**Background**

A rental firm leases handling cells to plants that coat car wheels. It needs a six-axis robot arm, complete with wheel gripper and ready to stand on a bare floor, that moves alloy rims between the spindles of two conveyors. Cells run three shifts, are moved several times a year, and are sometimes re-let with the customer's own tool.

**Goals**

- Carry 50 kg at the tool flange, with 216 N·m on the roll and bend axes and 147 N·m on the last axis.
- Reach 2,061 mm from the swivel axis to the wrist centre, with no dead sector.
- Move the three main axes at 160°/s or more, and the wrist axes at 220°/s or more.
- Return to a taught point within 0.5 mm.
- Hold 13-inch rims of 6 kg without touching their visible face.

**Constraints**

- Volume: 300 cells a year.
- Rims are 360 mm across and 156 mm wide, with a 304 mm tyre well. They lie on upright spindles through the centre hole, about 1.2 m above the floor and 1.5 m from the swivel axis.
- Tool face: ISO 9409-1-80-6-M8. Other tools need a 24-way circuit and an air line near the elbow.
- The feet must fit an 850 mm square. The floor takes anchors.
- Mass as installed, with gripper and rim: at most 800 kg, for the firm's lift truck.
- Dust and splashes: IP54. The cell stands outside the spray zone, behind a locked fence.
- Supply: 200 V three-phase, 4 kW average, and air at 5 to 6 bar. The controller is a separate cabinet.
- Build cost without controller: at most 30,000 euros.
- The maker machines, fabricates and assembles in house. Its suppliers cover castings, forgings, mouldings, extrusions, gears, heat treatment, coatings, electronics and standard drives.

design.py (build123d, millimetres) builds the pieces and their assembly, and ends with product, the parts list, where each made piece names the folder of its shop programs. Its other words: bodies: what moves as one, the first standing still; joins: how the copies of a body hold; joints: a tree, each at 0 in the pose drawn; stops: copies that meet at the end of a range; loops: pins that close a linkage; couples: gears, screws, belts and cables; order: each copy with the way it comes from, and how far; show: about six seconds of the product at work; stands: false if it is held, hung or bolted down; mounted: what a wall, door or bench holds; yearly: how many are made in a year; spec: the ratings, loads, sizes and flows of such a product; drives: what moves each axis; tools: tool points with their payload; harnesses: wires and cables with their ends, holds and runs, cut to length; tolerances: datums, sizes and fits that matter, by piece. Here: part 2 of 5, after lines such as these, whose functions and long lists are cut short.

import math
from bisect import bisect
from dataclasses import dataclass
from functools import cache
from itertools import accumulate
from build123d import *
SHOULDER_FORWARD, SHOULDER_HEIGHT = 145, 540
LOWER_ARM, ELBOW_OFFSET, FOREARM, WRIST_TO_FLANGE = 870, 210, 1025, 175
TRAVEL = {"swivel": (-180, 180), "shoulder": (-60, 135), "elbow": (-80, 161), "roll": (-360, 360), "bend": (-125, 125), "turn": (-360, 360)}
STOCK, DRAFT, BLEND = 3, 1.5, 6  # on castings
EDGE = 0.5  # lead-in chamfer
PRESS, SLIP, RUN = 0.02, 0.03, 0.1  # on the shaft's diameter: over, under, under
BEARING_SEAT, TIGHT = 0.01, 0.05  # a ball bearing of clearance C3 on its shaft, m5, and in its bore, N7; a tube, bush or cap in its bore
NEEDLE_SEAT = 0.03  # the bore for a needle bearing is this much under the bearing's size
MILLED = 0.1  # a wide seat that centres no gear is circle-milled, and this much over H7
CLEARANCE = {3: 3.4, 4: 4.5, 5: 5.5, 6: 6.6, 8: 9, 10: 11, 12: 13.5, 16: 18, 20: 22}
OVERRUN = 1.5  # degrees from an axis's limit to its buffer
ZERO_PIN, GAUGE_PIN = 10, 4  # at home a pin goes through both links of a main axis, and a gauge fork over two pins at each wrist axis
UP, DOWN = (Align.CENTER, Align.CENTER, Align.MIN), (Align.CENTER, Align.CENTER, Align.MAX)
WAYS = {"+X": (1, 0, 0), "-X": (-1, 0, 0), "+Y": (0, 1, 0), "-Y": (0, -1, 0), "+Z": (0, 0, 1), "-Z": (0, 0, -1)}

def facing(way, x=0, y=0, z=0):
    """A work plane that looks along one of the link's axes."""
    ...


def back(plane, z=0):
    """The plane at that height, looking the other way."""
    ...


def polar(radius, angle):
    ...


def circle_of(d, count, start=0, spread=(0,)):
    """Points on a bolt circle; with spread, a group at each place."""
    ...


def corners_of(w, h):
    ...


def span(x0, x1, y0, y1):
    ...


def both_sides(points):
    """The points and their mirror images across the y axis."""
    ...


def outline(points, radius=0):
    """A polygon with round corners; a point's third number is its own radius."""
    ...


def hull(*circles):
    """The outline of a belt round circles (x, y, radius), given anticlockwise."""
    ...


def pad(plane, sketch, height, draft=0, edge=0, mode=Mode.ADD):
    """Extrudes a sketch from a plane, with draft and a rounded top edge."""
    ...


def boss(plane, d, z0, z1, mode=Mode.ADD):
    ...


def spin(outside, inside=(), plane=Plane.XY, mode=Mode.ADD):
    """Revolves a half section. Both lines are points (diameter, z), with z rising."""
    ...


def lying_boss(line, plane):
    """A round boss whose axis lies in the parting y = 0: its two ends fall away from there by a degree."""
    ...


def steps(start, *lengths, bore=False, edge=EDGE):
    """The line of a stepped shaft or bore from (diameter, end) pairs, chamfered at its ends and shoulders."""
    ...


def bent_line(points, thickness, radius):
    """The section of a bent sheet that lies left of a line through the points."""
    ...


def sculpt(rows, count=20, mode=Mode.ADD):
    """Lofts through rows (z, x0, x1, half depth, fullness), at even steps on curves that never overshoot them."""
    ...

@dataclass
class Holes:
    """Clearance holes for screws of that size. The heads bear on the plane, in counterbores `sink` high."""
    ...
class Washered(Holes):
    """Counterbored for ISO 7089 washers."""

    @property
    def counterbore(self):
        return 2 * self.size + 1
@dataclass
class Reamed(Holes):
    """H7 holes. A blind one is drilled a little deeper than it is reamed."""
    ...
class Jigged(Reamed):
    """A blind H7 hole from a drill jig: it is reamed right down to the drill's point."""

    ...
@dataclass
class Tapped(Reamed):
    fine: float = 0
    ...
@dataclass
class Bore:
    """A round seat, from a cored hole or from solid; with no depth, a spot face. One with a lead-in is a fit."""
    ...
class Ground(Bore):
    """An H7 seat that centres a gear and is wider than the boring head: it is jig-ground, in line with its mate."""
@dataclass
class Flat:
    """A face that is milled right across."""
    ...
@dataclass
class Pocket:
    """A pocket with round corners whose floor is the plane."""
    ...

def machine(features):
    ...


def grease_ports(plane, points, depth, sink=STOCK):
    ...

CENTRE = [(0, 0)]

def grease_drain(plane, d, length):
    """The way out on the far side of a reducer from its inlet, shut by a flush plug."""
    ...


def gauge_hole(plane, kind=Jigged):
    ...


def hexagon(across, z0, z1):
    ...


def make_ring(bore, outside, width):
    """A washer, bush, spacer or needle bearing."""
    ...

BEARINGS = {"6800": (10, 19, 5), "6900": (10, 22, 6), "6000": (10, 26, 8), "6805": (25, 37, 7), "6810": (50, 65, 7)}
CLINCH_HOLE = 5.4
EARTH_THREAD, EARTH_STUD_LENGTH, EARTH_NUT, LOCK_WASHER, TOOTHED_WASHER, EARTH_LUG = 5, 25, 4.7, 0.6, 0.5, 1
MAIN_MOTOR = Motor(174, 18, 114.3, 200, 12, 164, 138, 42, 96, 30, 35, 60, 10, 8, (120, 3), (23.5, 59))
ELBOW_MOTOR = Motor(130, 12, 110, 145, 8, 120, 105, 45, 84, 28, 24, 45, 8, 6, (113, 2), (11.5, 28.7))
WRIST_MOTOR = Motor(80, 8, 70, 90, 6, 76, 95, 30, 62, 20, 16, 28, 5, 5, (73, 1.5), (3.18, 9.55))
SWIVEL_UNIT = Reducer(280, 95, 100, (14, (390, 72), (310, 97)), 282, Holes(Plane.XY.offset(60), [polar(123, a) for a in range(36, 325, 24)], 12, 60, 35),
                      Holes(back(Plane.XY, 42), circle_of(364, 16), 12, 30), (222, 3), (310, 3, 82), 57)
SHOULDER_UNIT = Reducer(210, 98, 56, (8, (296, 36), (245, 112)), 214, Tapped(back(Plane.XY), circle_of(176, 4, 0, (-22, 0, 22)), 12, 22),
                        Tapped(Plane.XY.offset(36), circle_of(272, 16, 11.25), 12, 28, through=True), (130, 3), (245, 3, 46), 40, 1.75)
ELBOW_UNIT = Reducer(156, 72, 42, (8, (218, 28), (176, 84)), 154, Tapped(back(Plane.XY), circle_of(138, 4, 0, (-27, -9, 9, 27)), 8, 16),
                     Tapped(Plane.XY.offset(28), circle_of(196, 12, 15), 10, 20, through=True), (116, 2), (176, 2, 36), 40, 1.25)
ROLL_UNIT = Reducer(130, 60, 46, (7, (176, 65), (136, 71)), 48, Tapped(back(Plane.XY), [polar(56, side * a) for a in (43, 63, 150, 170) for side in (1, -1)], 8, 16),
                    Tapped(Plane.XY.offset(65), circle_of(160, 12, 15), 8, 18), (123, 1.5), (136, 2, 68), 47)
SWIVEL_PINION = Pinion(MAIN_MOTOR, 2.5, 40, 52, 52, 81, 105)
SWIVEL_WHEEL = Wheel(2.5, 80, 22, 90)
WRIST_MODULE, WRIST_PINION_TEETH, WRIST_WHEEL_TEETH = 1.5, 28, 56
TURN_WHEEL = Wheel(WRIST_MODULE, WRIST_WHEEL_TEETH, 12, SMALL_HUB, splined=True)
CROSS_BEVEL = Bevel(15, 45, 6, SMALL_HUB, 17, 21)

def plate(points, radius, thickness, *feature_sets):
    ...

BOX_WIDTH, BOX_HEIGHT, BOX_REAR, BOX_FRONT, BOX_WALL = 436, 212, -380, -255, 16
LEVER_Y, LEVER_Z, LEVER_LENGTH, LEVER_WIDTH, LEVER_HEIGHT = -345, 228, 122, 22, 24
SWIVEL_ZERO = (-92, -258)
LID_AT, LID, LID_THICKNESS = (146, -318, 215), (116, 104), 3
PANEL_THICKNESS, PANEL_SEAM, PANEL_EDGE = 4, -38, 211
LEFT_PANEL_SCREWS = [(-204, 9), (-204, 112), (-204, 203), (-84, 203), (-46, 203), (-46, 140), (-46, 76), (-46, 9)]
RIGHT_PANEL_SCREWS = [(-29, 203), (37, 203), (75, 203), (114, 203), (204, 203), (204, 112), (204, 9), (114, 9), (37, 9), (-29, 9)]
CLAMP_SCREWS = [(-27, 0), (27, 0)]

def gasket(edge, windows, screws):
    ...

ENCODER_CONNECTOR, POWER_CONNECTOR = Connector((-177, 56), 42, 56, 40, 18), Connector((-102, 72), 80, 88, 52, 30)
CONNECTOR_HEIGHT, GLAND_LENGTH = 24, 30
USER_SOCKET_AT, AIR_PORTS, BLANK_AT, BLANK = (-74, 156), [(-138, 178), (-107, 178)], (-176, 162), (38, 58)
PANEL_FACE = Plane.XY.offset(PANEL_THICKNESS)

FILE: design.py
BLANK_SCREWS = Holes(Plane.XY.offset(LID_THICKNESS), [(0, -23), (0, 23)], 4, LID_THICKNESS)
CONNECTOR_PANEL_CUTS = {"fitting screws": Tapped(PANEL_FACE, [(x + at[0], y + at[1]) for at, holes in (
    (ENCODER_CONNECTOR.at, ENCODER_CONNECTOR.screws), (POWER_CONNECTOR.at, POWER_CONNECTOR.screws), (BLANK_AT, BLANK_SCREWS)) for x, y in holes.points], 4, PANEL_THICKNESS, through=True),
                        "earth stud": Tapped(facing("-Z", -135, 144), CENTRE, EARTH_THREAD, PANEL_THICKNESS, through=True)}
BOARD, BOARD_AT, BOARD_HOLES, BOARD_SPACER = (100, 80, 1.6), (90, 110), corners_of(90, 70), 7
CELL_X, CELL_ROWS, CELL_HOLDER_HOLES = -24, (23, 4), [(2.8, 6), (49.2, -6)]  # two AA holders
BATTERY_PANEL_CUTS = {"board screws": Tapped(PANEL_FACE, [(x + BOARD_AT[0], y + BOARD_AT[1]) for x, y in BOARD_HOLES], 3, PANEL_THICKNESS, through=True)}


def make_connector_panel():
    with BuildPart() as panel:
        with BuildSketch():
            add(outline(span(-PANEL_EDGE, PANEL_SEAM - 0.5, 2, BOX_HEIGHT - 2), 5))
            for connector in (ENCODER_CONNECTOR, POWER_CONNECTOR):
                with Locations(connector.at):
                    RectangleRounded(connector.width - 8, connector.height - 8, 3, mode=Mode.SUBTRACT)
            for points, d in ((LEFT_PANEL_SCREWS, CLEARANCE[5]), ([USER_SOCKET_AT, BLANK_AT], 20.5), (AIR_PORTS, 16.5)):
                with Locations(*points):
                    Circle(d / 2, mode=Mode.SUBTRACT)
        extrude(amount=PANEL_THICKNESS)
        machine(CONNECTOR_PANEL_CUTS)
    return panel.part


def make_battery_panel():
    screws = {"screw holes": Holes(PANEL_FACE, RIGHT_PANEL_SCREWS, 5, PANEL_THICKNESS)}
    return plate(span(PANEL_SEAM + 0.5, PANEL_EDGE, 2, BOX_HEIGHT - 2), 5, PANEL_THICKNESS, screws, BATTERY_PANEL_CUTS)


def make_blanking_plate():
    return plate(corners_of(*BLANK), 4, LID_THICKNESS, {"screw holes": BLANK_SCREWS})


def make_blank_gasket():
    return gasket(outline(corners_of(*BLANK), 4), [outline(corners_of(24, 30), 8)], BLANK_SCREWS)


def make_battery_board():
    with BuildPart() as board:
        Box(*BOARD, align=UP)
        with Locations(*BOARD_HOLES):
            Hole(1.6)
        with Locations(*((CELL_X, y) for y in CELL_ROWS)), Locations(*CELL_HOLDER_HOLES):
            Hole(1.3)
    return board.part


def make_panel_socket(connector):
    w, h = connector.width, connector.height
    with BuildPart() as socket:
        extrude(outline(corners_of(w + 2, h + 22), 4), 4)
        extrude(outline(corners_of(w, h), 5), CONNECTOR_HEIGHT)
        extrude(outline(corners_of(w - 10, h - 10), 3), -8)
        connector.screws.cut()
    return socket.part


def make_panel_plug(connector):
    """A cast hood with two locking stirrups and a gland, standing on its socket."""
    w, h = connector.width, connector.height
    with BuildPart() as plug:
        pad(facing("+X", x=-w / 2), outline([(-h / 2, 0, 0), (h / 2, 0, 0), (h / 2, connector.hood * 0.55), (h / 5, connector.hood), (-h / 2, connector.hood)], 6), w)
        with Locations((0, h / 2 + 2, 8), (0, -h / 2 - 2, 8)):
            Box(w * 0.7, 8, 12)
        with Locations(*[(x, y, 8) for x, y in corners_of(w, h * 0.55)]):
            Cylinder(6, 8, rotation=(0, 90, 0))
        for side in (1, -1):
            with BuildLine() as stirrup:
                FilletPolyline(*both_sides([(w / 2 + 2.5, side * 0.275 * h, 8), (w / 2 + 2.5, side * (h / 2 + 7), 26)]), radius=5)
            with BuildSketch(Plane(stirrup.wire() @ 0, z_dir=stirrup.wire() % 0)):
                Circle(2)
            sweep(path=stirrup.wire())
        gland = facing("+Z", 0, -h / 6, connector.hood)
        pad(gland, outline(circle_of(connector.cable + 22, 6)), GLAND_LENGTH * 0.3)
        spin(steps(0, (connector.cable + 18, GLAND_LENGTH * 0.6), (connector.cable + 10, GLAND_LENGTH)), plane=gland)
    return plug.part


BULKHEAD_THREAD = 12
FITTINGS = {"User socket": (20, 34, 22), "Tool socket": (20, 18, 12), "Air port": (16, 19, 14), "Pack gland": (40, 45, 26, 35), "Motor gland": (40, 40, 20, 9)}


def make_bulkhead(size, d, height, bore=0):
    """A capped socket, a plugged air port or a gland: a hexagon on z = 0, with its thread below."""
    with BuildPart() as fitting:
        spin(steps(-BULKHEAD_THREAD, (size, 0), (d, height), edge=1))
        hexagon(size + 6, 0, 5)
        if bore:
            Hole(bore / 2)
    return fitting.part


# ---------------------------------------------------------------- turret
NECK, NECK_BOTTOM, CARRIER_Z = 350, 226, 232
DECK_BOTTOM, DECK_SEAT, DECK_TOP = 277, 313, 315
DECK = [(-196, -245, 12), (204, -245, 12), (204, -165, 10), (186, -135, 20), (225, -50, 30), (225, 186, 20), (104, 186, 30), (78, 212, 20), (-140, 212, 30), (-196, 60, 100)]
SWIVEL_MOTOR_ANGLE, SWIVEL_MOTOR_Z = -80, 366
SWIVEL_MOTOR_AT = polar(SWIVEL_WHEEL.module * (SWIVEL_WHEEL.teeth + SWIVEL_PINION.teeth) / 2, SWIVEL_MOTOR_ANGLE)
SWIVEL_SEAT = Plane((0, 0, CARRIER_Z), (*polar(1, SWIVEL_MOTOR_ANGLE), 0), WAYS["-Z"])
SWIVEL_MOTOR_SEAT = facing("+Z", *SWIVEL_MOTOR_AT, SWIVEL_MOTOR_Z)
SHOULDER_AXIS = facing("+X", 0, SHOULDER_FORWARD, SHOULDER_HEIGHT)
CHEEK_RADIUS, CHEEK_X, SHOULDER_CARRIER_X, SHOULDER_MOTOR_X, SHROUD_X = 153, -72, -78, -108, -178
SHOULDER_MOTOR_SEAT = back(SHOULDER_AXIS, SHOULDER_MOTOR_X)
# The buttress, level by level: z, then its rear and its front edge as circles (x, y, radius).
BUTTRESS = [(300, (-152, -186, 19), (-128, 40, 16)), (385, (-181, -166, 21), (-136, 40, 16)), (470, (-206, -126, 25), (-146, 40, 18)),
            (550, (-213, -62, 29), (-152, 60, 20)), (615, (-196, 4, 31), (-152, 95, 22)), (655, (-174, 62, 28), (-146, 125, 22)), (680, (-148, 118, 22), (-135, 160, 18))]
BALANCER_X, BALANCER_DROP, BALANCER_REACH = 148, 130, 575
BALANCER_FOOT = facing("+X", 0, SHOULDER_FORWARD, SHOULDER_HEIGHT - BALANCER_DROP)
FORK = (90, 116, 180, 208)  # faces of the balancer's two lugs
PIN, PIN_LENGTH, PIN_HEAD = 30, 100, 6
CABLE_TUBE, CABLE_WAY, TUBE_COLLAR = 75, 67, 7
RAIL_POSTS, POST, POST_HEIGHT = [(176, -222), (-100, -175), (-100, -75)], 35, 60
PACK_PAD = facing("+X", 222, 20, (DECK_BOTTOM + DECK_TOP) / 2)
PACK_PAD_SCREWS, PACK_PAD_ENDS = [(x, 0) for x in (-39, -13, 13, 39)], (-70, 190)
DECK_FACE = facing("+Z", z=DECK_SEAT)
# The shoulder's two buffers stand on a block under the hub. The arm meets the rear one with its heel and the front one with a pad
BUFFER, BUFFER_HEIGHT, BUFFER_STUD, BUFFER_X = 40, 12, 12, 44
ARM_HEEL, ARM_PAD = facing("-Z", BUFFER_X, -171, -45), facing("+Y", BUFFER_X, 90, 180)
BUFFER_SEATS = [Plane(Pos(0, SHOULDER_FORWARD, SHOULDER_HEIGHT) * Rot(-end - side * OVERRUN, 0, 0) * back(face, BUFFER_HEIGHT).location)
                for face, end, side in zip((ARM_HEEL, ARM_PAD), TRAVEL["shoulder"], (-1, 1))]
SHOULDER_ZERO = 174  # from the axis
SHOULDER_DRAIN = grease_drain(Plane(Pos(-88, SHOULDER_FORWARD, SHOULDER_HEIGHT) * Rot(-11, 0, 0) * facing("+Y", y=CHEEK_RADIUS).location), 8.5, 97)
TURRET_HOLES = {
    "pack pad screws": Tapped(PACK_PAD, PACK_PAD_SCREWS, 12, 22),
    "corner screws": Tapped(facing("+X", 204, -192, PACK_PAD.origin.Z), [(-12, 0), (12, 0)], 8, 12),
    "cam screw": Tapped(facing("-Z", -128, SWIVEL_ZERO[1], DECK_BOTTOM), CENTRE, 8, 12, through=True),
    "swivel zero hole": Reamed(facing("-Z", *SWIVEL_ZERO, DECK_BOTTOM), CENTRE, ZERO_PIN, 12, through=True),
    "shoulder zero hole": Reamed(SHOULDER_AXIS.offset(CHEEK_X), [(0, SHOULDER_ZERO)], ZERO_PIN, 50, through=True),
    **{f"buffer stud {k + 1}": Tapped(seat, CENTRE, 8, BUFFER_STUD + 3) for k, seat in enumerate(BUFFER_SEATS)},
    **SHOULDER_DRAIN,
}
TURRET_CUTS = {
    "deck tooling holes": Holes(facing("+Z", z=DECK_TOP), [(150, -170), (205, -36), (-52, 194), (-90, -222)], 8, DECK_TOP - DECK_BOTTOM),
    "cheek tooling holes": Holes(facing("+X", CHEEK_X), [(85, 350), (130, 345), (175, 350), (SHOULDER_FORWARD, SHOULDER_HEIGHT + SHOULDER_ZERO)], 8, 54),
    "dog tooling holes": Holes(facing("+X", 16), [(231, 266), (231, 290)], 8, 32),
    "neck face": Bore(SWIVEL_SEAT.offset(CARRIER_Z - NECK_BOTTOM), NECK + 6, cored=210, above=STOCK),
    "swivel carrier seat": Ground(SWIVEL_SEAT.offset(CARRIER_Z - NECK_BOTTOM), SWIVEL_UNIT.carrier, CARRIER_Z - NECK_BOTTOM, 210, 1),
    "swivel carrier screws": Tapped(SWIVEL_SEAT, SWIVEL_UNIT.carrier_holes.points, 12, 24),
    "swivel motor face": Pocket(SWIVEL_MOTOR_SEAT, 184, 184, 11, STOCK),
    "swivel motor pilot": Ground(SWIVEL_MOTOR_SEAT, MAIN_MOTOR.pilot, 18, 106, 1),
    "swivel motor screws": Tapped(SWIVEL_MOTOR_SEAT, MAIN_MOTOR.bolts.points, 12, 21),
    "cable tube face": Bore(DECK_FACE, 92, cored=66, above=STOCK),
    "cable tube seat": Bore(DECK_FACE, CABLE_TUBE, 20, 66, 1),
    "grease ports": grease_ports(DECK_FACE, [(80, -10), (-35, 72)], 19),
    **{f"post seat {k + 1}": Bore(facing("+Z", x, y, DECK_SEAT), 52, above=14) for k, (x, y) in enumerate(RAIL_POSTS)},
    "post screws": Tapped(DECK_FACE, RAIL_POSTS, 12, 22),
    "cheek face": Bore(SHOULDER_AXIS.offset(CHEEK_X), 256, cored=106, above=STOCK),
    "shoulder carrier seat": Ground(SHOULDER_AXIS.offset(CHEEK_X), SHOULDER_UNIT.carrier, CHEEK_X - SHOULDER_CARRIER_X, 106, 1),
    "pack pad": Flat(PACK_PAD, 2 * PACK_PAD_ENDS[1], DECK_TOP - DECK_BOTTOM + 2),
    "fork seat": Pocket(facing("+Z", 149, 115, DECK_SEAT), 132, 126, 11, STOCK),
    "fork screws": Tapped(facing("+Z", BALANCER_X, 115, DECK_SEAT), corners_of(36, 84), 12, 23),
    "shoulder motor face": Bore(SHOULDER_MOTOR_SEAT, 242, cored=106, above=STOCK),
    "shoulder motor pilot": Ground(SHOULDER_MOTOR_SEAT, MAIN_MOTOR.pilot, 31, 106, 1),
    "shoulder motor screws": Tapped(SHOULDER_MOTOR_SEAT, MAIN_MOTOR.bolts.points, 12, 20),
    "shoulder carrier screws": Holes(SHOULDER_MOTOR_SEAT.offset(-13), SHOULDER_UNIT.carrier_holes.points, 12, 17, 13),
}


def turret_deck():
    """What the pattern forms: the deck, and the neck and the dog under it."""
    top = facing("-Z", z=DECK_TOP)
    with BuildPart() as deck:
        pad(top, outline([(x, -y, r) for x, y, r in DECK]), DECK_TOP - DECK_BOTTOM, DRAFT, 4)
        spin([(NECK - 3, NECK_BOTTOM - STOCK), (NECK, DECK_BOTTOM, 8), (NECK + 18, DECK_BOTTOM), (NECK + 18, DECK_BOTTOM + 8)])
        spin([(132, 238, 8), (136, DECK_BOTTOM + 5)], plane=facing("+Z", *SWIVEL_MOTOR_AT))
        pad(top, outline(both_sides([(16, -247), (16, -218), (46, -160)]), 6), DECK_TOP - LEVER_Z - 2, DRAFT, 3)  # meets the stop lever, and is rooted in the neck
    return deck.part


def turret_rooms():
    """The rooms of the swivel's wheel and pinion, with their core's two prints."""
    with BuildPart() as rooms:
        spin([(216, NECK_BOTTOM - STOCK), (213, 294, 4), (69, 294), (69, DECK_TOP + 30)])
        spin([(112, 248, 4), (112, SWIVEL_MOTOR_Z - 16), (108, SWIVEL_MOTOR_Z - 12), (108, SWIVEL_MOTOR_Z + 30)], plane=facing("+Z", *SWIVEL_MOTOR_AT))
    return rooms.part


@cache
def turret_casting():
    y, z = SHOULDER_FORWARD, SHOULDER_HEIGHT
    rear, front = ([tuple(seat.from_local_coords((0, along)))[1:] for along in ends] for seat, ends in zip(BUFFER_SEATS, ((-58, 21), (-35, 22))))
    with BuildPart() as buttress:
        loft([Plane.XY.offset(level) * hull(*edges).face() for level, *edges in BUTTRESS])
        pad(facing("+X", x=-260), outline([(-128, 335), (-5, 335), (-5, 490), (-80, 490)], 28), 170, mode=Mode.SUBTRACT)
    with BuildPart() as turret:
        add(turret_deck())
        add(buttress.part)
        fillet(turret.edges(Select.NEW), 2 * BLEND)
        pad(facing("+Z", z=DECK_BOTTOM), outline([(-160, -235), (-140, -268), (-85, -268), (-65, -235)], 5), 12, edge=3)  # lug for the zero hole and for the cam of a limit switch, which this robot goes without
        pad(facing("+Z", *SWIVEL_MOTOR_AT, DECK_SEAT), outline(corners_of(180, 180), 16), SWIVEL_MOTOR_Z + STOCK - DECK_SEAT, DRAFT)
        fillet(turret.edges(Select.NEW), BLEND)
        cheek = hull((y, z, CHEEK_RADIUS), (42, DECK_TOP - 8, 20), (182, DECK_TOP - 8, 20))
        pad(facing("+X", x=SHOULDER_MOTOR_X - 16), cheek, CHEEK_X - SHOULDER_MOTOR_X + 14, edge=5)
        spin([(276, SHROUD_X, 5), (2 * CHEEK_RADIUS - 4, SHOULDER_MOTOR_X - 14), (252, SHOULDER_MOTOR_X), (250, CHEEK_X + STOCK)], plane=SHOULDER_AXIS)
        pad(facing("+Z", -99, y, z + CHEEK_RADIUS - 12), outline(corners_of(42, 36), 5), 51, DRAFT, 2)  # carries the zero hole
        fillet(turret.edges(Select.NEW), BLEND)
        extrude(facing("+X", BUFFER_X) * outline([*rear, *front, (front[1][0], rear[0][1])], 1), BUFFER / 2 + 2, both=True)
        pad(facing("+X", -20), outline([(222, DECK_TOP), (250, DECK_TOP), (250, DECK_TOP - 24)]), 40, mode=Mode.SUBTRACT)  # the dog clears the arm on its front buffer
        spin([(256, -280), (248, SHOULDER_MOTOR_X - STOCK), (108, SHOULDER_MOTOR_X - STOCK), (108, CHEEK_X + STOCK)], plane=SHOULDER_AXIS, mode=Mode.SUBTRACT)
        add(turret_rooms(), mode=Mode.SUBTRACT)
    return turret.part


def make_turret():
    with BuildPart() as turret:
        add(turret_casting())
        machine(TURRET_CUTS | TURRET_HOLES)
    return turret.part


def make_buffer():
    with BuildPart() as buffer:
        spin([(8, -BUFFER_STUD), (8, 0), (BUFFER, 0), (BUFFER, BUFFER_HEIGHT, 2)])
    return buffer.part


CABLE_TUBE_LINES = (steps(-181, (CABLE_TUBE - TIGHT, -21), (CABLE_TUBE + TIGHT, 0), (88, TUBE_COLLAR), edge=1), steps(-181, (CABLE_WAY, TUBE_COLLAR), bore=True, edge=2))


def turned(lines, features=None):
    with BuildPart() as piece:
        spin(*lines)
        machine(features or {})
    return piece.part


def make_cable_tube():
    return turned(CABLE_TUBE_LINES)


def make_tube_bushing():
    """It keeps the turning harness off the steel of the cable tube"""
    return turned((steps(-26, (CABLE_WAY + RUN, 0), (CABLE_TUBE, 2)), steps(-26, (40, 2), bore=True, edge=4)))


def make_tube_boot():
    """Its neck is drawn open, as the harness's plugs pass it; then it is tied down on the taped wires. Tie and tape aren't drawn."""
    return turned(([(94, 2.5), (94, 9), (46, 28), (46, 42)], [(88, 2.5), (88, TUBE_COLLAR), (76, TUBE_COLLAR), (76, 11), (40, 25), (40, 42)]))


BRACKET_THICKNESS = 6
BRACKET_FACE = Plane.XY.offset(BRACKET_THICKNESS)
RAIL_Z = DECK_SEAT + POST_HEIGHT
RAIL_CLAMPS = [Pos(-95, -228) * Rot(0, 0, -142), Pos(20, -272) * Rot(0, 0, -90), Pos(140, -266) * Rot(0, 0, -75)]
RAIL_OUTLINE = [(-130, -58), (-130, -250), (-30, -308), (165, -308), (198, -240), (198, -204), (120, -204), (120, -238), (-66, -238), (-66, -58)]
RAIL_SCREWS = Holes(BRACKET_FACE, RAIL_POSTS, 12, BRACKET_THICKNESS)
RAIL_CUTS = {"clamp screws": Tapped(BRACKET_FACE, [tuple((at * Pos(*p)).position)[:2] for at in RAIL_CLAMPS for p in CLAMP_SCREWS], 5, BRACKET_THICKNESS, through=True),
             "clip screw": Tapped(facing("-Z", 68, -288), CENTRE, 4, BRACKET_THICKNESS, through=True)}
POST_CUTS = {"screw hole": Holes(Plane.XY.offset(POST_HEIGHT), CENTRE, 12, POST_HEIGHT)}
PACK_CLAMP_HEIGHT = 140
PACK_BRACKET_SCREWS = Holes(BRACKET_FACE, PACK_PAD_SCREWS, 12, BRACKET_THICKNESS)
PACK_BRACKET_CUTS = {"clamp screws": Tapped(BRACKET_FACE, [(x, PACK_CLAMP_HEIGHT) for x, _ in CLAMP_SCREWS], 5, BRACKET_THICKNESS, through=True)}


PACK_STAY = 62  # from its screw to its clamp
PACK_STAY_CUTS = {"clamp screws": Tapped(BRACKET_FACE, [(x, -PACK_STAY) for x, _ in CLAMP_SCREWS], 5, BRACKET_THICKNESS, through=True)}


def make_pack_stay():
    shape = both_sides([(36, -PACK_STAY - 14), (36, 14 - PACK_STAY), (22, 22)])
    return plate(shape, 8, BRACKET_THICKNESS, {"pin screw": Holes(BRACKET_FACE, CENTRE, 12, BRACKET_THICKNESS)}, PACK_STAY_CUTS)


def make_harness_rail():
    return plate(RAIL_OUTLINE, 6, BRACKET_THICKNESS, {"post screws": RAIL_SCREWS}, RAIL_CUTS)


def make_rail_post():
    return plate(corners_of(POST, POST), 0, POST_HEIGHT, POST_CUTS)


def make_pack_bracket():
    shape = both_sides([(56, -18), (56, 30), (38, PACK_CLAMP_HEIGHT + 16)])
    return plate(shape, 8, BRACKET_THICKNESS, {"pad screws": PACK_BRACKET_SCREWS}, PACK_BRACKET_CUTS)


CLAMP_AXIS, CLAMP_HOSE, CLAMP_FOOT, HOSE = 30, 60, 10, 10
CLAMPS = {"Trunk clamp": 27, "Rail clamp": 39, "Pack clamp": 35}
CLAMP_HOLES = Holes(Plane.XY.offset(CLAMP_FOOT), CLAMP_SCREWS, 5, CLAMP_FOOT)


def make_clamp(bore):
    """A hinged saddle clamp for the harness along y, with a clip for the air hose."""
    across = facing("-Y", y=11)
    with BuildPart() as clamp:
        Box(66, 22, CLAMP_FOOT, align=UP)
        pad(across, outline([(-21.5, 0, 0), (21.5, 0, 0), (21.5, CLAMP_AXIS + 22), (-21.5, CLAMP_AXIS + 22)], 20), 22)
        boss(facing("-Y", z=CLAMP_HOSE), 18, -11, 11)
        boss(facing("-Y", z=CLAMP_AXIS), bore, -11, 11, Mode.SUBTRACT)
        boss(facing("-Y", z=CLAMP_HOSE), HOSE, -11, 11, Mode.SUBTRACT)
        CLAMP_HOLES.cut()
    return clamp.part


CLIP_OFFSET, CLIP_BAND = 14, 1.5


def make_hose_clip():
    with BuildPart() as clip:
        extrude(outline(span(-6, CLIP_OFFSET, -6, 6)), CLIP_BAND)
        loop = facing("-Y", CLIP_OFFSET, 0, HOSE / 2 + 2)
        boss(loop, HOSE + 2 * CLIP_BAND, -6, 6)
        boss(loop, HOSE, -6, 6, Mode.SUBTRACT)
        Hole(CLEARANCE[4] / 2)
    return clip.part


# ---------------------------------------------------------------- lower arm and balancer
# Rows: z, left face, right face, half depth, fullness.
ARM_ROWS = [(20, -34, 52, 138, 5), (120, -38, 76, 98, 4.5), (230, -44, 92, 74, 4.2), (350, -44, 94, 71, 4.2), (480, -39, 92, 67, 4.2),
            (560, -13, 96, 61, 4), (650, 19, 116, 61, 3.6), (745, 25, 136, 67, 3.2), (820, 26, 108, 86, 4), (865, 28, 94, 98, 4.5)]
ARM_ROOM = [(154, -28, 69, 75, 4), (230, -33, 80, 62, 4), (350, -33, 83, 60, 4), (480, -27, 81, 56, 4), (560, -1, 85, 50, 4), (650, 31, 104, 50, 3.6), (758, 37, 120, 56, 3.2)]
LOWER_HUB, LOWER_HUB_FACE, LOWER_HUB_FLOOR, LOWER_HUB_END = 304, -42, 47, 60
UPPER_HUB, UPPER_HUB_FACE, UPPER_HUB_FLOOR, UPPER_HUB_END = 224, 20, 88, 102
LOWER_AXIS, UPPER_AXIS, EYE_AXIS = facing("+X"), facing("+X", z=LOWER_ARM), facing("+X", z=BALANCER_REACH)
CORE_HOLES, CORE_HOLE = (290, 670), 56
MARK_PAD_WALL = 11  # the zero mark's pad is hollow, and no thicker than the arm's wall
# The elbow's stop: a lug under the upper hub, with a pad on each side
LUG_X, LUG_REACH, LUG_HALF, ELBOW_PAD = 2, 129, 18, (16, 24, 5)
ARM_CUTS = {
    "lower hub face": Bore(back(LOWER_AXIS, LOWER_HUB_FACE), LOWER_HUB + 4, cored=236, above=STOCK + 2),
    "shoulder reducer seat": Bore(back(LOWER_AXIS, LOWER_HUB_FACE), 245 + MILLED, 30, 236, 1),
    "upper hub face": Bore(back(UPPER_AXIS, UPPER_HUB_FACE), UPPER_HUB + 4, cored=168, above=STOCK + 2),
    "elbow reducer seat": Bore(back(UPPER_AXIS, UPPER_HUB_FACE), 176 + MILLED, 30, 168, 1),
    "shoulder screws": Holes(LOWER_AXIS.offset(46), SHOULDER_UNIT.case_holes.points, 12, 46 - LOWER_HUB_FACE, 36),
    "elbow screws": Holes(UPPER_AXIS.offset(84), ELBOW_UNIT.case_holes.points, 10, 84 - UPPER_HUB_FACE, 52),
    "shoulder grease ports": grease_ports(LOWER_AXIS.offset(LOWER_HUB_END), [(-45, -45), (45, -45)], LOWER_HUB_END - LOWER_HUB_FLOOR, 5),
    "elbow grease ports": grease_ports(UPPER_AXIS.offset(UPPER_HUB_END), [(-35, 35), (35, 35)], UPPER_HUB_END - UPPER_HUB_FLOOR, 5),
    "pin face": Bore(EYE_AXIS.offset(FORK[1]), 90, above=STOCK + 2),
    "pin seat": Bore(EYE_AXIS.offset(FORK[1]), PIN, PIN_LENGTH + FORK[1] - FORK[2], lead=1),
    "pin screw": Tapped(EYE_AXIS.offset(FORK[2] - PIN_LENGTH), CENTRE, 12, 22),
    "shoulder zero hole": Reamed(facing("-X", -43, 0, SHOULDER_ZERO), CENTRE, ZERO_PIN, 15, through=True),
    "elbow zero hole": Jigged(facing("-X", LUG_X, 0, LOWER_ARM - LUG_REACH), CENTRE, ZERO_PIN, 12),
    "drain": Holes(facing("-X", -42, 20, ARM_ROOM[0][0] + 5), CENTRE, 8, 16),
}


def mark_pad(inset=0):
    """The pad that carries the zero mark; with an inset, the room in it."""
    for way in ("+Y", "-Y"):
        pad(facing(way, -42 + inset, 0, 222), outline(corners_of(36, 46 - 2 * inset), 5), 24 - inset, DRAFT, 3)


def arm_pattern():
    """The outside of the lower arm casting, parted at y = 0."""
    with BuildPart() as arm:
        sculpt(ARM_ROWS)
        for axis, d, face, end in ((UPPER_AXIS, UPPER_HUB, UPPER_HUB_FACE, UPPER_HUB_END), (LOWER_AXIS, LOWER_HUB, LOWER_HUB_FACE, LOWER_HUB_END)):
            add(lying_boss([(d, face - STOCK - 2), (d, end + STOCK, 7)], axis))
        fillet(arm.edges(Select.NEW), BLEND)
        add(lying_boss([(104, 60), (82, 104, 20), (80, FORK[1] + STOCK)], EYE_AXIS))
        fillet(arm.edges(Select.NEW), BLEND)
        mark_pad()
        pad(facing("-Y", 12, 0, 52), outline(corners_of(60, 40), 7), 156, 1, 3)  # rear lug
        fillet(arm.edges(Select.NEW), BLEND)
        for way in ("+Y", "-Y"):
            pad(facing(way, LUG_X + 16, 0, LOWER_ARM - LUG_REACH), outline(corners_of(32, ELBOW_PAD[1] + 2), 2), LUG_HALF, DRAFT)
        heel = ARM_HEEL.origin
        pad(facing("-Y", BUFFER_X - 1, heel.Y + 81, heel.Z - 81 * math.tan(math.radians(DRAFT))), outline(span(-18, 18, 0, 52), 6), 102, DRAFT, 3)
        pad(ARM_PAD.offset(-24), outline(corners_of(BUFFER + 6, BUFFER + 6), 6), 24, DRAFT, 2)
        add(lying_boss([(16, -52, 2), (18, -36)], facing("+X", z=415)))
    return arm.part


def arm_core():
    """The room in the arm, with the two holes through which its core is held."""
    with BuildPart() as core:
        sculpt(ARM_ROOM, 14)
        mark_pad(MARK_PAD_WALL)
        spin([(50, 50, 6), (64, 125)], plane=EYE_AXIS, mode=Mode.SUBTRACT)
        for z in CORE_HOLES:
            add(lying_boss([(CORE_HOLE, -95), (CORE_HOLE, 60)], facing("+X", z=z)))
    return core.part


def hub_cores():
    """The rooms of the two reducers, relieved behind their seats."""
    with BuildPart() as cores:
        for axis, d, face, floor in ((LOWER_AXIS, 245, LOWER_HUB_FACE, LOWER_HUB_FLOOR), (UPPER_AXIS, 176, UPPER_HUB_FACE, UPPER_HUB_FLOOR)):
            add(lying_boss([(d - 2 * STOCK, face - 74), (d - 2 * STOCK, face + 22), (d + 3, face + 28), (d + 3, floor - 10, 4), (d - 16, floor + 1, 4)], axis))
    return cores.part


def make_lower_arm():
    with BuildPart() as arm:
        add(arm_pattern())
        add([arm_core(), hub_cores()], mode=Mode.SUBTRACT)
        machine(ARM_CUTS)
    return arm.part


EYE, EYE_BORE, UPPER_NECK, LOWER_NECK = 76, 40, 100, 54
NEEDLE_WIDTH, EYE_SEAL, THRUST_WASHER = 20, 4, 1.5
EYE_WIDTH = FORK[2] - FORK[1] - 2 * (THRUST_WASHER + RUN)
STUD, STUD_LENGTH = 20, 20


def eye_outline(neck):
    """A round head on a square neck that runs along +x."""
    with BuildSketch(mode=Mode.PRIVATE) as sketch:
        Circle(EYE / 2)
        add(outline(span(0, neck, -26, 26), 2))
        fillet(sketch.vertices().filter_by(lambda v: abs(math.hypot(v.X, v.Y) - EYE / 2) < 0.01 and v.X > 0), 14)
        if neck > 2 * EYE_BORE:
            add(outline([(neck - 62, -20, 0), (neck - 38, -32), (neck, -32), (neck, 32), (neck - 38, 32), (neck - 62, 20, 0)], 2))
            fillet(sketch.vertices().filter_by(lambda v: abs(v.X - neck + 50) < 0.01), 14)
    return sketch.sketch


def eye_cuts(neck):
    return {"bearing seat": Bore(Plane.XY.offset(EYE_WIDTH), EYE_BORE - NEEDLE_SEAT, EYE_WIDTH, lead=1),
            "stud hole": Tapped(facing("+X", neck, 0, EYE_WIDTH / 2), CENTRE, STUD, STUD_LENGTH + 3, fine=1.5)}


def eye_holes(neck):
    """A grease nipple feeds the room between the two bearings, and a set screw locks the stud."""
    half = 32 if neck == UPPER_NECK else 26
    return {"nipple": Tapped(Plane(Rot(0, 0, 25) * facing("-Y", 0, -EYE / 2, EYE_WIDTH / 2).location), CENTRE, 6, (EYE - EYE_BORE) / 2 + 1, through=True),
            "set screw": Tapped(facing("-Y", neck - 12, -half, EYE_WIDTH / 2), CENTRE, 6, half - STUD / 2 + 1, through=True)}


def balancer_eye(neck):
    with BuildPart() as eye:
        extrude(eye_outline(neck), EYE_WIDTH)
        machine(eye_cuts(neck) | eye_holes(neck))
    return eye.part


def make_upper_eye():
    return balancer_eye(UPPER_NECK)


def make_lower_eye():
    return balancer_eye(LOWER_NECK)


FORK_SOLE, FORK_AXIS = 20, SHOULDER_HEIGHT - BALANCER_DROP - DECK_SEAT
FORK_WIDTH = FORK[3] - FORK[0]
FORK_OUTLINE = [(-86, -FORK_AXIS, 1), (26, -FORK_AXIS, 1), (26, 28, 24), (-24, 28, 24), (-86, FORK_SOLE - FORK_AXIS + 4, 4)]
FORK_FLOOR = facing("+Y", -30, FORK_SOLE - FORK_AXIS, BALANCER_X - FORK[0])
FORK_CUTS = {"pin seat": Bore(Plane.XY.offset(FORK_WIDTH), PIN, PIN_LENGTH, lead=1),
             "pin screw": Tapped(back(Plane.XY), CENTRE, 12, FORK_WIDTH - PIN_LENGTH, through=True),
             "gap": Pocket(FORK_FLOOR, 150, FORK[2] - FORK[1], 11, FORK_AXIS + 31 - FORK_SOLE),
             "sole screws": Holes(FORK_FLOOR, corners_of(84, 36), 12, FORK_SOLE)}


def make_balancer_fork():
    return plate(FORK_OUTLINE, 0, FORK_WIDTH, FORK_CUTS)


PIN_LINES = (steps(-PIN_LENGTH, (PIN - SLIP, 0), (48, PIN_HEAD), edge=1), [(CLEARANCE[12], -PIN_LENGTH), (CLEARANCE[12], PIN_HEAD)])
SLEEVE, SLEEVE_WALL, SLEEVE_LENGTH, SLEEVE_CAP = 84, 2, 246, 6
SLEEVE_CAP_LINES = (steps(0, (SLEEVE + 12, 3), (SLEEVE - 2 * SLEEVE_WALL - 0.4, SLEEVE_CAP)), steps(0, (STUD + 0.5, SLEEVE_CAP), bore=True))
SPRING_TUBE, SPRING_LENGTH, SPRING_BORE, SPRING_ROD, ROD_LENGTH, PISTON = 76, 314, 60, 36, 305, 25
SPRING_FLOOR, SPRING_ROOF = 13, 268


def make_balancer_pin():
    return turned(PIN_LINES)


def make_sleeve_cap():
    return turned(SLEEVE_CAP_LINES)

def make_balancer_sleeve():
    return make_ring(SLEEVE - 2 * SLEEVE_WALL, SLEEVE, SLEEVE_LENGTH)


def make_gas_spring_tube():
    with BuildPart() as tube:
        spin([(STUD, -STUD_LENGTH), (STUD, 0), (SPRING_TUBE, 0, 4), (SPRING_TUBE, SPRING_LENGTH, 2)])
        spin(steps(SPRING_FLOOR, (SPRING_BORE + RUN, SPRING_ROOF), (SPRING_ROD + RUN, SPRING_LENGTH), edge=0), mode=Mode.SUBTRACT)
    return tube.part


def make_gas_spring_rod():
    with BuildPart() as rod:
        spin(steps(-STUD_LENGTH - SLEEVE_CAP, (STUD, 0), (SPRING_ROD, ROD_LENGTH - PISTON), (SPRING_BORE, ROD_LENGTH), edge=0))
    return rod.part


# ---------------------------------------------------------------- elbow housing, motor plate and hood
def on_roll_axis(y):
    """A plane across the forearm's axis that looks forward, with x up."""
    return Plane((0, y, ELBOW_OFFSET), WAYS["+Z"], WAYS["+Y"])


ELBOW_DISC, ELBOW_FACE_X, ELBOW_CARRIER_X, ELBOW_MOTOR_X, WEB_X = 116, -2, -8, -35, -72
ELBOW_MOTOR_SEAT = facing("-X", ELBOW_MOTOR_X)
WRIST_MOTOR_Y, GEAR_CASE_Y, GEAR_FLOOR_Y, ROLL_CARRIER_Y, GEAR_NOSE_Y = 190, 206, 268, 280, 285
WRIST_MOTOR_ANGLES = {"roll": 0, "bend": 107, "turn": -107}  # from the top
WRIST_CENTRES = WRIST_MODULE * (WRIST_PINION_TEETH + WRIST_WHEEL_TEETH) / 2
WRIST_MOTORS_AT = {axis: polar(WRIST_CENTRES, 90 - angle) for axis, angle in WRIST_MOTOR_ANGLES.items()}
GEAR_CASE_HALF = 104
GEAR_CASE = both_sides([(GEAR_CASE_HALF + STOCK, -77), (GEAR_CASE_HALF + STOCK, 43), (58, 108)])
GEAR_CASE_FACE = facing("-Y", 0, GEAR_CASE_Y, ELBOW_OFFSET)
PLATE_SCREWS, PLATE_DOWELS = both_sides([(47, -67), (74, -66), (88, 38), (52, 88)]), both_sides([(70, 62)])
DOG_SEAT = facing("+Z", -17, -58, 110)
ELBOW_CUTS = {
    "disc face": Bore(facing("+X", ELBOW_FACE_X), 2 * ELBOW_DISC, cored=102, above=STOCK),
    "elbow carrier seat": Ground(facing("+X", ELBOW_FACE_X), ELBOW_UNIT.carrier, ELBOW_FACE_X - ELBOW_CARRIER_X, 102, 1),
    **{f"{side} side": Flat(facing(look, 0, 240, ELBOW_OFFSET - 18).offset(GEAR_CASE_HALF), 90, 130) for side, look in (("right", "+X"), ("left", "-X"))},
    "grease inlet": grease_ports(facing("+X", 102, 240, ELBOW_OFFSET - 18), CENTRE, 17),
    "motor face": Bore(ELBOW_MOTOR_SEAT, 182, cored=102, above=STOCK),
    "motor pilot": Ground(ELBOW_MOTOR_SEAT, ELBOW_MOTOR.pilot, 28, 102, EDGE),
    "motor screws": Tapped(ELBOW_MOTOR_SEAT, ELBOW_MOTOR.bolts.points, 8, 16),
    "elbow carrier screws": Washered(ELBOW_MOTOR_SEAT.offset(-10), ELBOW_UNIT.carrier_holes.points, 8, 17, 10),
    "spare hole": Tapped(facing("-X", ELBOW_MOTOR_X - 1, -95, 32), CENTRE, 8, 19, 2),  # for a cable clip; a screw blanks it
    "side pad": Pocket(facing("-X", WEB_X, 160, 70), 76, 76, 11, STOCK),
    "side pad screws": Tapped(facing("-X", WEB_X, 160, 70), corners_of(50, 50), 8, 16),
    "grease outlet": grease_ports(facing("-X", -102, 240, ELBOW_OFFSET - 18), CENTRE, 17),
    "plate face": Pocket(facing("-Y", 0, GEAR_CASE_Y, ELBOW_OFFSET + 21), 236, 197, 11, STOCK),
    "plate screws": Tapped(GEAR_CASE_FACE, PLATE_SCREWS, 6, 14),
    "plate dowels": Reamed(GEAR_CASE_FACE, PLATE_DOWELS, 6, 10),
    "gear floor": Bore(back(on_roll_axis(GEAR_FLOOR_Y)), 130, cored=56, above=2),
    "roll carrier screws": Holes(back(on_roll_axis(GEAR_FLOOR_Y)), ROLL_UNIT.carrier_holes.points, 8, ROLL_CARRIER_Y - GEAR_FLOOR_Y),
    "nose face": Bore(on_roll_axis(GEAR_NOSE_Y), 156, cored=56, above=STOCK),
    "roll carrier seat": Ground(on_roll_axis(GEAR_NOSE_Y), ROLL_UNIT.carrier, GEAR_NOSE_Y - ROLL_CARRIER_Y, 56, 1),
    "top pad": Pocket(facing("+Z", 0, 242, ELBOW_OFFSET + 104), 136, 100, 11, STOCK + 1),
    "top pad screws": Tapped(facing("+Z", 0, 242, ELBOW_OFFSET + 104), corners_of(74, 36), 8, 16),
    "dog seat": Pocket(DOG_SEAT, 64, 21, 7, 12),
    "dog screw": Tapped(DOG_SEAT, CENTRE, 8, 25),
    "zero hole": Reamed(facing("+X", ELBOW_FACE_X, 0, -LUG_REACH), CENTRE, ZERO_PIN, 32, through=True),
    "gauge hole": gauge_hole(facing("+Z", 0, 262, ELBOW_OFFSET + 104), Reamed),
}
ELBOW_DRAIN = grease_drain(facing("-Y", -16, -ELBOW_DISC), 5.5, 62)
ELBOW_STOP_TOP = 131
# The thick web reaches round the front of the motor's flange; its neck is as deep as the gear case. It is cored out between the two gussets and behind the lower stop
WEB_REAR_Y, WEB_TOP, WEB_NECK, WEB_CORING, MOTOR_RECESS = 40, 122, (GEAR_CASE_Y + 1, ROLL_CARRIER_Y - 1), 30, 190
GUSSET_YS, GUSSET_THICKNESS, GUSSET_FOOT = (228, 274), 20, 84
WEB = [(WEB_REAR_Y, WEB_TOP), (WEB_NECK[0], WEB_TOP), (WEB_NECK[0], 150), (WEB_NECK[1], 150), (WEB_NECK[1], GUSSET_FOOT), (214, 16), (WEB_REAR_Y, -106)]


def elbow_web():
    """What the pattern forms: the disc with its lugs and its two stops, and the web to the gear case."""
    parting, thickness = facing("-X", ELBOW_FACE_X), ELBOW_FACE_X - ELBOW_MOTOR_X + STOCK
    (down, up), face = TRAVEL["elbow"], LUG_HALF + ELBOW_PAD[2]
    lower, upper = ([tuple(Vector(corner).rotate(Axis.Z, -angle))[:2] for corner in corners] for angle, corners in (
        (down - OVERRUN, span(face, face + 34, -LUG_REACH - 15, 11 - LUG_REACH)), (up + OVERRUN, [(-face, 14 - LUG_REACH), (-face, 1 - LUG_REACH)])))
    with BuildPart() as web:
        pad(parting, hull((0, 0, ELBOW_DISC), (255, -108, 20), (190, -40, 36)), thickness, DRAFT, 6)
        pad(parting, hull((0, 20, 90), (34, 160, 16), (-18, 176, 16)), thickness - 4, DRAFT, 5)
        fillet(web.edges(Select.NEW), BLEND)
        pad(parting, hull((-30, -80, 24), (-58, -97, 24)), thickness - 4, DRAFT, 4)
        fillet(web.edges(Select.NEW), BLEND)
        pad(parting, outline([(y, -z) for y, z in WEB], 12), ELBOW_FACE_X - WEB_X + STOCK, DRAFT, 8)
        fillet(web.edges(Select.NEW), BLEND)
        spin([(MOTOR_RECESS, STOCK, 3), (MOTOR_RECESS + 3, 45)], plane=ELBOW_MOTOR_SEAT, mode=Mode.SUBTRACT)
        pad(parting, outline([(-26, -100), (-21, -ELBOW_STOP_TOP), (29, -ELBOW_STOP_TOP), (62, -100)], 4), thickness - 12, DRAFT, 2)  # backs the upper stop
        for stop in (lower, [*upper, (26, ELBOW_STOP_TOP - 1), (46, 112), (20, 117)]):
            pad(facing("+X", ELBOW_FACE_X), outline(stop, 1.5), 21, DRAFT)
        spin([(2 * ELBOW_DISC - 8, ELBOW_FACE_X), (2 * ELBOW_DISC - 10, ELBOW_FACE_X + STOCK)], plane=facing("+X"))
    return web.part


@cache
def elbow_casting():
    """Heat treated to T6 before it is machined."""
    rear = GEAR_CASE_Y - STOCK
    with BuildPart() as housing:
        add(elbow_web())
        pad(facing("+Y", 0, rear, ELBOW_OFFSET), outline([(x, -z) for x, z in GEAR_CASE], 16), ROLL_CARRIER_Y - rear, 1, 9)
        spin([(152, ROLL_CARRIER_Y - 10), (148, GEAR_NOSE_Y + STOCK)], plane=on_roll_axis(0))
        for y in GUSSET_YS:
            pad(facing("-Y", y=y), outline([(-66, GUSSET_FOOT), (6, GUSSET_FOOT), (98, 142), (-104, 142)], 4), GUSSET_THICKNESS, edge=3)
        pad(facing("+X", WEB_X - STOCK), outline(span(GUSSET_YS[0] + 1, GUSSET_YS[1] - GUSSET_THICKNESS - 1, 76, 128), 10), WEB_CORING, DRAFT, 6, mode=Mode.SUBTRACT)
        pad(facing("+X", WEB_X - STOCK), outline(span(116, 154, -10, 24), 14), WEB_CORING, DRAFT, 6, mode=Mode.SUBTRACT)
        pad(facing("-X", ELBOW_FACE_X + 5), outline([(124, -52), (188, -38), (188, -100), (124, -100)], 14), 50, DRAFT, 6, mode=Mode.SUBTRACT)
        for at, d in (((0, 0), 134), *((polar(WRIST_CENTRES, angle), 52) for angle in WRIST_MOTOR_ANGLES.values())):
            spin([(d, rear), (d - 2, GEAR_FLOOR_Y - 2)], plane=Plane(on_roll_axis(0).location * Pos(*at)), mode=Mode.SUBTRACT)
        boss(on_roll_axis(0), 58, rear, GEAR_NOSE_Y + STOCK, Mode.SUBTRACT)
        boss(facing("+X"), 104, -50, 10, Mode.SUBTRACT)
    return housing.part


def make_elbow_housing():
    with BuildPart() as housing:
        add(elbow_casting())
        machine(ELBOW_CUTS | ELBOW_DRAIN)
    return housing.part


def make_elbow_pad():
    return plate(corners_of(*ELBOW_PAD[:2]), 2, ELBOW_PAD[2])


DOG_HEIGHT, DOG_THICKNESS = 48, 20  # for a limit switch, which this robot goes without
DOG_OUTLINE = [(-10, 0), (10, 0), (10, 30), (28, 30), (28, DOG_HEIGHT), (-10, DOG_HEIGHT)]
DOG_CUTS = {"screw hole": Holes(facing("+Y", 0, DOG_HEIGHT, DOG_THICKNESS / 2), CENTRE, 8, DOG_HEIGHT)}


def make_elbow_dog():
    return plate(DOG_OUTLINE, 2, DOG_THICKNESS, DOG_CUTS)


HOOD_HALF, HOOD_BOTTOM, HOOD_EAVES, HOOD_RIDGE, HOOD_TOP = 106, -78, 98, 66, 144
HOOD_KNEE, HOOD_TUCK, SHEET, SHEET_RADIUS = 50, 44, 2, 3
FOAM, FOAM_WIDTH, HOOD_SEAM = 4, 10, 3  # the hood's edges press into a foam strip on its back
PLATE_THICKNESS = GEAR_CASE_Y - WRIST_MOTOR_Y
MOTOR_PLATE = both_sides([(HOOD_HALF, HOOD_BOTTOM), (HOOD_HALF, HOOD_EAVES), (HOOD_RIDGE, HOOD_TOP)])
MOTOR_FACE = Plane.XY.offset(PLATE_THICKNESS)
HOOD_SCREWS, HOOD_FLOOR_SCREWS, HOOD_LIP_SCREWS = (-64, -5, 80), (-92, 12, 92), (-40, 40)
MOTOR_PLATE_CUTS = {
    **{f"{axis} motor pilot": Bore(facing("+Z", *at, PLATE_THICKNESS), WRIST_MOTOR.pilot, 4, lead=EDGE) for axis, at in WRIST_MOTORS_AT.items()},
    **{f"{axis} pinion hole": Bore(facing("+Z", *at, PLATE_THICKNESS - 4), 48, PLATE_THICKNESS - 4) for axis, at in WRIST_MOTORS_AT.items()},
    "motor screws": Tapped(MOTOR_FACE, [(x + u, y + v) for x, y in WRIST_MOTORS_AT.values() for u, v in WRIST_MOTOR.bolts.points], 6, 10),  # blind: grease lies behind
    "plate screws": Holes(MOTOR_FACE.offset(-7), PLATE_SCREWS, 6, PLATE_THICKNESS - 7, 7),
    "dowel holes": Reamed(MOTOR_FACE, PLATE_DOWELS, 6, PLATE_THICKNESS, through=True),
    "right hood screws": Tapped(facing("+X", HOOD_HALF, 0, PLATE_THICKNESS / 2), [(y, 0) for y in HOOD_SCREWS], 4, 8),
    "left hood screws": Tapped(facing("-X", -HOOD_HALF, 0, PLATE_THICKNESS / 2), [(y, 0) for y in HOOD_SCREWS], 4, 8),
    "hood floor screws": Tapped(facing("-Y", 0, HOOD_BOTTOM, PLATE_THICKNESS / 2), [(x, 0) for x in HOOD_FLOOR_SCREWS], 4, 8),
}


def make_motor_plate():
    return plate(MOTOR_PLATE, SHEET_RADIUS, PLATE_THICKNESS, MOTOR_PLATE_CUTS)


HOOD_SCREW_Y = WRIST_MOTOR_Y + PLATE_THICKNESS / 2
HOOD_FITTINGS = {"Pack gland": facing("+X", HOOD_HALF + SHEET, 36, 62), "Tool socket": facing("+X", HOOD_HALF + SHEET, 100, 76),
                 **{name: facing("-X", -HOOD_HALF - SHEET, *at) for name, at in (("Motor gland", (33, 62)), ("User socket", (80, 77)), ("Air port", (70, 42)))}}
HOOD_SIDE_SCREWS = [Holes(facing("+X", HOOD_HALF + SHEET, HOOD_SCREW_Y), [(0, z) for z in HOOD_SCREWS], 4, SHEET),
                    Holes(facing("-X", -HOOD_HALF - SHEET, HOOD_SCREW_Y), [(0, -z) for z in HOOD_SCREWS], 4, SHEET)]
HOOD_CUTS = {"clinch nuts": Reamed(facing("+Z", 0, 16, HOOD_TOP + SHEET), [(x, 0) for x in HOOD_LIP_SCREWS], CLINCH_HOLE, SHEET, through=True)}
HOOD_BACK_SCREWS = [Holes(facing("+Z", 0, 16, HOOD_TOP + 2 * SHEET), [(x, 0) for x in HOOD_LIP_SCREWS], 4, SHEET),
                    Holes(facing("-Z", 0, HOOD_SCREW_Y, HOOD_BOTTOM - SHEET), [(x, 0) for x in HOOD_FLOOR_SCREWS], 4, SHEET)]
HOOD_LINE = [(x, max(z, HOOD_BOTTOM + HOOD_SEAM)) for x, z in reversed(MOTOR_PLATE)]
HOOD_BACK_LINE = [(GEAR_CASE_Y - 1, HOOD_BOTTOM), (HOOD_TUCK, HOOD_BOTTOM), (0, HOOD_KNEE), (0, HOOD_TOP + SHEET), (24, HOOD_TOP + SHEET)]
HOOD_EDGE = [(HOOD_TUCK + 2, HOOD_BOTTOM + HOOD_SEAM), (HOOD_SEAM, HOOD_KNEE)]
GABLE = [(HOOD_HALF + 6, HOOD_EAVES + 2), (HOOD_RIDGE + 10, HOOD_TOP - 2)]


def make_hood():
    with BuildPart() as hood:
        extrude(facing("-Y", y=GEAR_CASE_Y - 1) * bent_line(HOOD_LINE, SHEET, SHEET_RADIUS), GEAR_CASE_Y - 1 - HOOD_SEAM, dir=WAYS["-Y"])
        pad(facing("+X", -2 * HOOD_HALF), outline([*HOOD_EDGE, (HOOD_SEAM, HOOD_BOTTOM + HOOD_SEAM)]), 4 * HOOD_HALF, mode=Mode.SUBTRACT)
        for name, wall in HOOD_FITTINGS.items():
            boss(wall, FITTINGS[name][0] + 0.5, -SHEET, 0, Mode.SUBTRACT)
        for holes in HOOD_SIDE_SCREWS:
            holes.cut()
        machine(HOOD_CUTS)
    return hood.part


def gable():
    """The hood's back as it is seen from behind, run on upward and downward."""
    return outline(both_sides([(GABLE[0][0], 2 * HOOD_BOTTOM), *GABLE, (GABLE[1][0], 2 * HOOD_TOP)]))


def make_hood_back():
    with BuildPart() as cover:
        extrude(facing("+X") * bent_line(HOOD_BACK_LINE, SHEET, SHEET_RADIUS), 2 * HOOD_HALF, both=True)
        pad(facing("-Y", y=GEAR_CASE_Y), gable(), GEAR_CASE_Y + 10, mode=Mode.INTERSECT)
        for holes in HOOD_BACK_SCREWS:
            holes.cut()
    return cover.part


def make_hood_seal():
    """It runs from the motor plate along the floor, round the back, and to the plate again."""
    (eaves, _), (ridge, _), top = *GABLE, HOOD_TOP + SHEET
    seat = [(WRIST_MOTOR_Y, HOOD_BOTTOM), *((y, z, SHEET_RADIUS) for y, z in HOOD_BACK_LINE[1:4])]
    face = [(FOAM, top), (FOAM, HOOD_KNEE + 1), (HOOD_TUCK + 3, HOOD_BOTTOM + FOAM), (WRIST_MOTOR_Y, HOOD_BOTTOM + FOAM)]
    inside = both_sides([(eaves - FOAM_WIDTH, 2 * HOOD_BOTTOM), (eaves - FOAM_WIDTH, HOOD_EAVES - 2), (ridge - FOAM_WIDTH, top - FOAM_WIDTH)])
    with BuildPart() as seal:
        extrude(facing("+X") * outline(seat + face), 2 * HOOD_HALF, both=True)
        for shape, mode in ((gable(), Mode.INTERSECT), (outline(inside), Mode.SUBTRACT)):
            pad(facing("-Y", y=GEAR_CASE_Y), shape, GEAR_CASE_Y + 10, mode=mode)
    return seal.part


# ---------------------------------------------------------------- forearm and its shafts, along z from the elbow
FOREARM_ROOT, FOREARM_END, FOREARM_FLANGE = 345, 879, 16
ROOT_FLANGE, END_FLANGE, WRIST_PILOT = 180, 142, 90
FOREARM_OUTSIDE = [(142, FOREARM_ROOT + FOREARM_FLANGE), (140, 470, 300), (108, 660, 400), (102, FOREARM_END - FOREARM_FLANGE)]
FOREARM_INSIDE = [(126, FOREARM_ROOT + 7), (124, 470, 300), (92, 660, 400), (84, FOREARM_END - 7)]
WRIST_BOLTS, WRIST_DOWEL = circle_of(124, 8, 22.5), 62
FOREARM_CUTS = {
    "root face": Bore(back(Plane.XY, FOREARM_ROOT), ROOT_FLANGE + 4, cored=122, above=STOCK + 1),
    "root seat": Bore(back(Plane.XY, FOREARM_ROOT), 136 + MILLED, 7, 122, 1),
    "root screws": Holes(back(Plane.XY, FOREARM_ROOT), ROLL_UNIT.case_holes.points, 8, FOREARM_FLANGE),
    "end face": Bore(Plane.XY.offset(FOREARM_END), END_FLANGE + 4, cored=80, above=STOCK + 1),
    "wrist seat": Bore(Plane.XY.offset(FOREARM_END), WRIST_PILOT, 7, 80, 1),
    "wrist screws": Holes(Plane.XY.offset(FOREARM_END), WRIST_BOLTS, 8, FOREARM_FLANGE),
    "dowel hole": Reamed(Plane.XY.offset(FOREARM_END), [(WRIST_DOWEL, 0)], 6, 11),
    "gauge hole": gauge_hole(facing("+X", ROOT_FLANGE / 2, 0, FOREARM_ROOT + FOREARM_FLANGE / 2)),
}


def make_forearm():
    """Heat treated to T6 before it is machined."""
    with BuildPart() as forearm:
        spin([(ROOT_FLANGE, FOREARM_ROOT), (ROOT_FLANGE, FOREARM_OUTSIDE[0][1]), *FOREARM_OUTSIDE, (END_FLANGE, FOREARM_OUTSIDE[-1][1]), (END_FLANGE, FOREARM_END)],
             [(FOREARM_INSIDE[0][0], FOREARM_ROOT), *FOREARM_INSIDE, (FOREARM_INSIDE[-1][0], FOREARM_END)])
        machine(FOREARM_CUTS)
    return forearm.part


BAND_Y, BAND, BAND_EYE = 800, 104.2, 60.4


def make_hose_band():
    with BuildPart() as band:
        with BuildSketch():
            for wall, mode in ((0.8, Mode.ADD), (0, Mode.SUBTRACT)):
                Circle(BAND / 2 + wall, mode=mode)
                with Locations((BAND_EYE, 0)):
                    Circle(7.5 + wall, mode=mode)
        extrude(amount=6, both=True)
    return band.part


# Shafts, bearings and shims
OUTER_BORE, INNER_SHAFT, SHIM, CLIP_END = 15.4, 12, 1, 3
CLIPS = {10: (9.6, 15, 1), 12: (11.5, 17, 1), 25: (23.9, 31, 1.2)}  # DIN 471: groove, outside, thickness
TURN_WHEEL_Y, BEND_WHEEL_Y, ROLL_WHEEL_Y = 212, 230, 246
OUTER_START, OUTER_END, INNER_BEARINGS = TURN_WHEEL_Y + TURN_WHEEL.length + SHIM, FOREARM - 20, FOREARM - CROSS_BEVEL.mounting - SHIM
# Behind the inner shaft's bevel a needle cup on an inner ring takes the tooth force; a ball bearing behind a spacer takes the thrust.
INNER_CUP, INNER_RACE, INNER_SPACER = (14, 20, 12), 13, 25
INNER_RACE_Y = INNER_BEARINGS - INNER_RACE
INNER_CUP_Y, INNER_BALLS_Y = INNER_RACE_Y + (INNER_RACE - INNER_CUP[2]) / 2, INNER_RACE_Y - INNER_SPACER - BEARINGS["6800"][2]


def clip_end(d, face):
    """The end of a shaft up to the face that its retaining ring holds."""
    groove, _, thickness = CLIPS[d]
    return (d - SLIP, face - thickness - RUN), (groove, face)
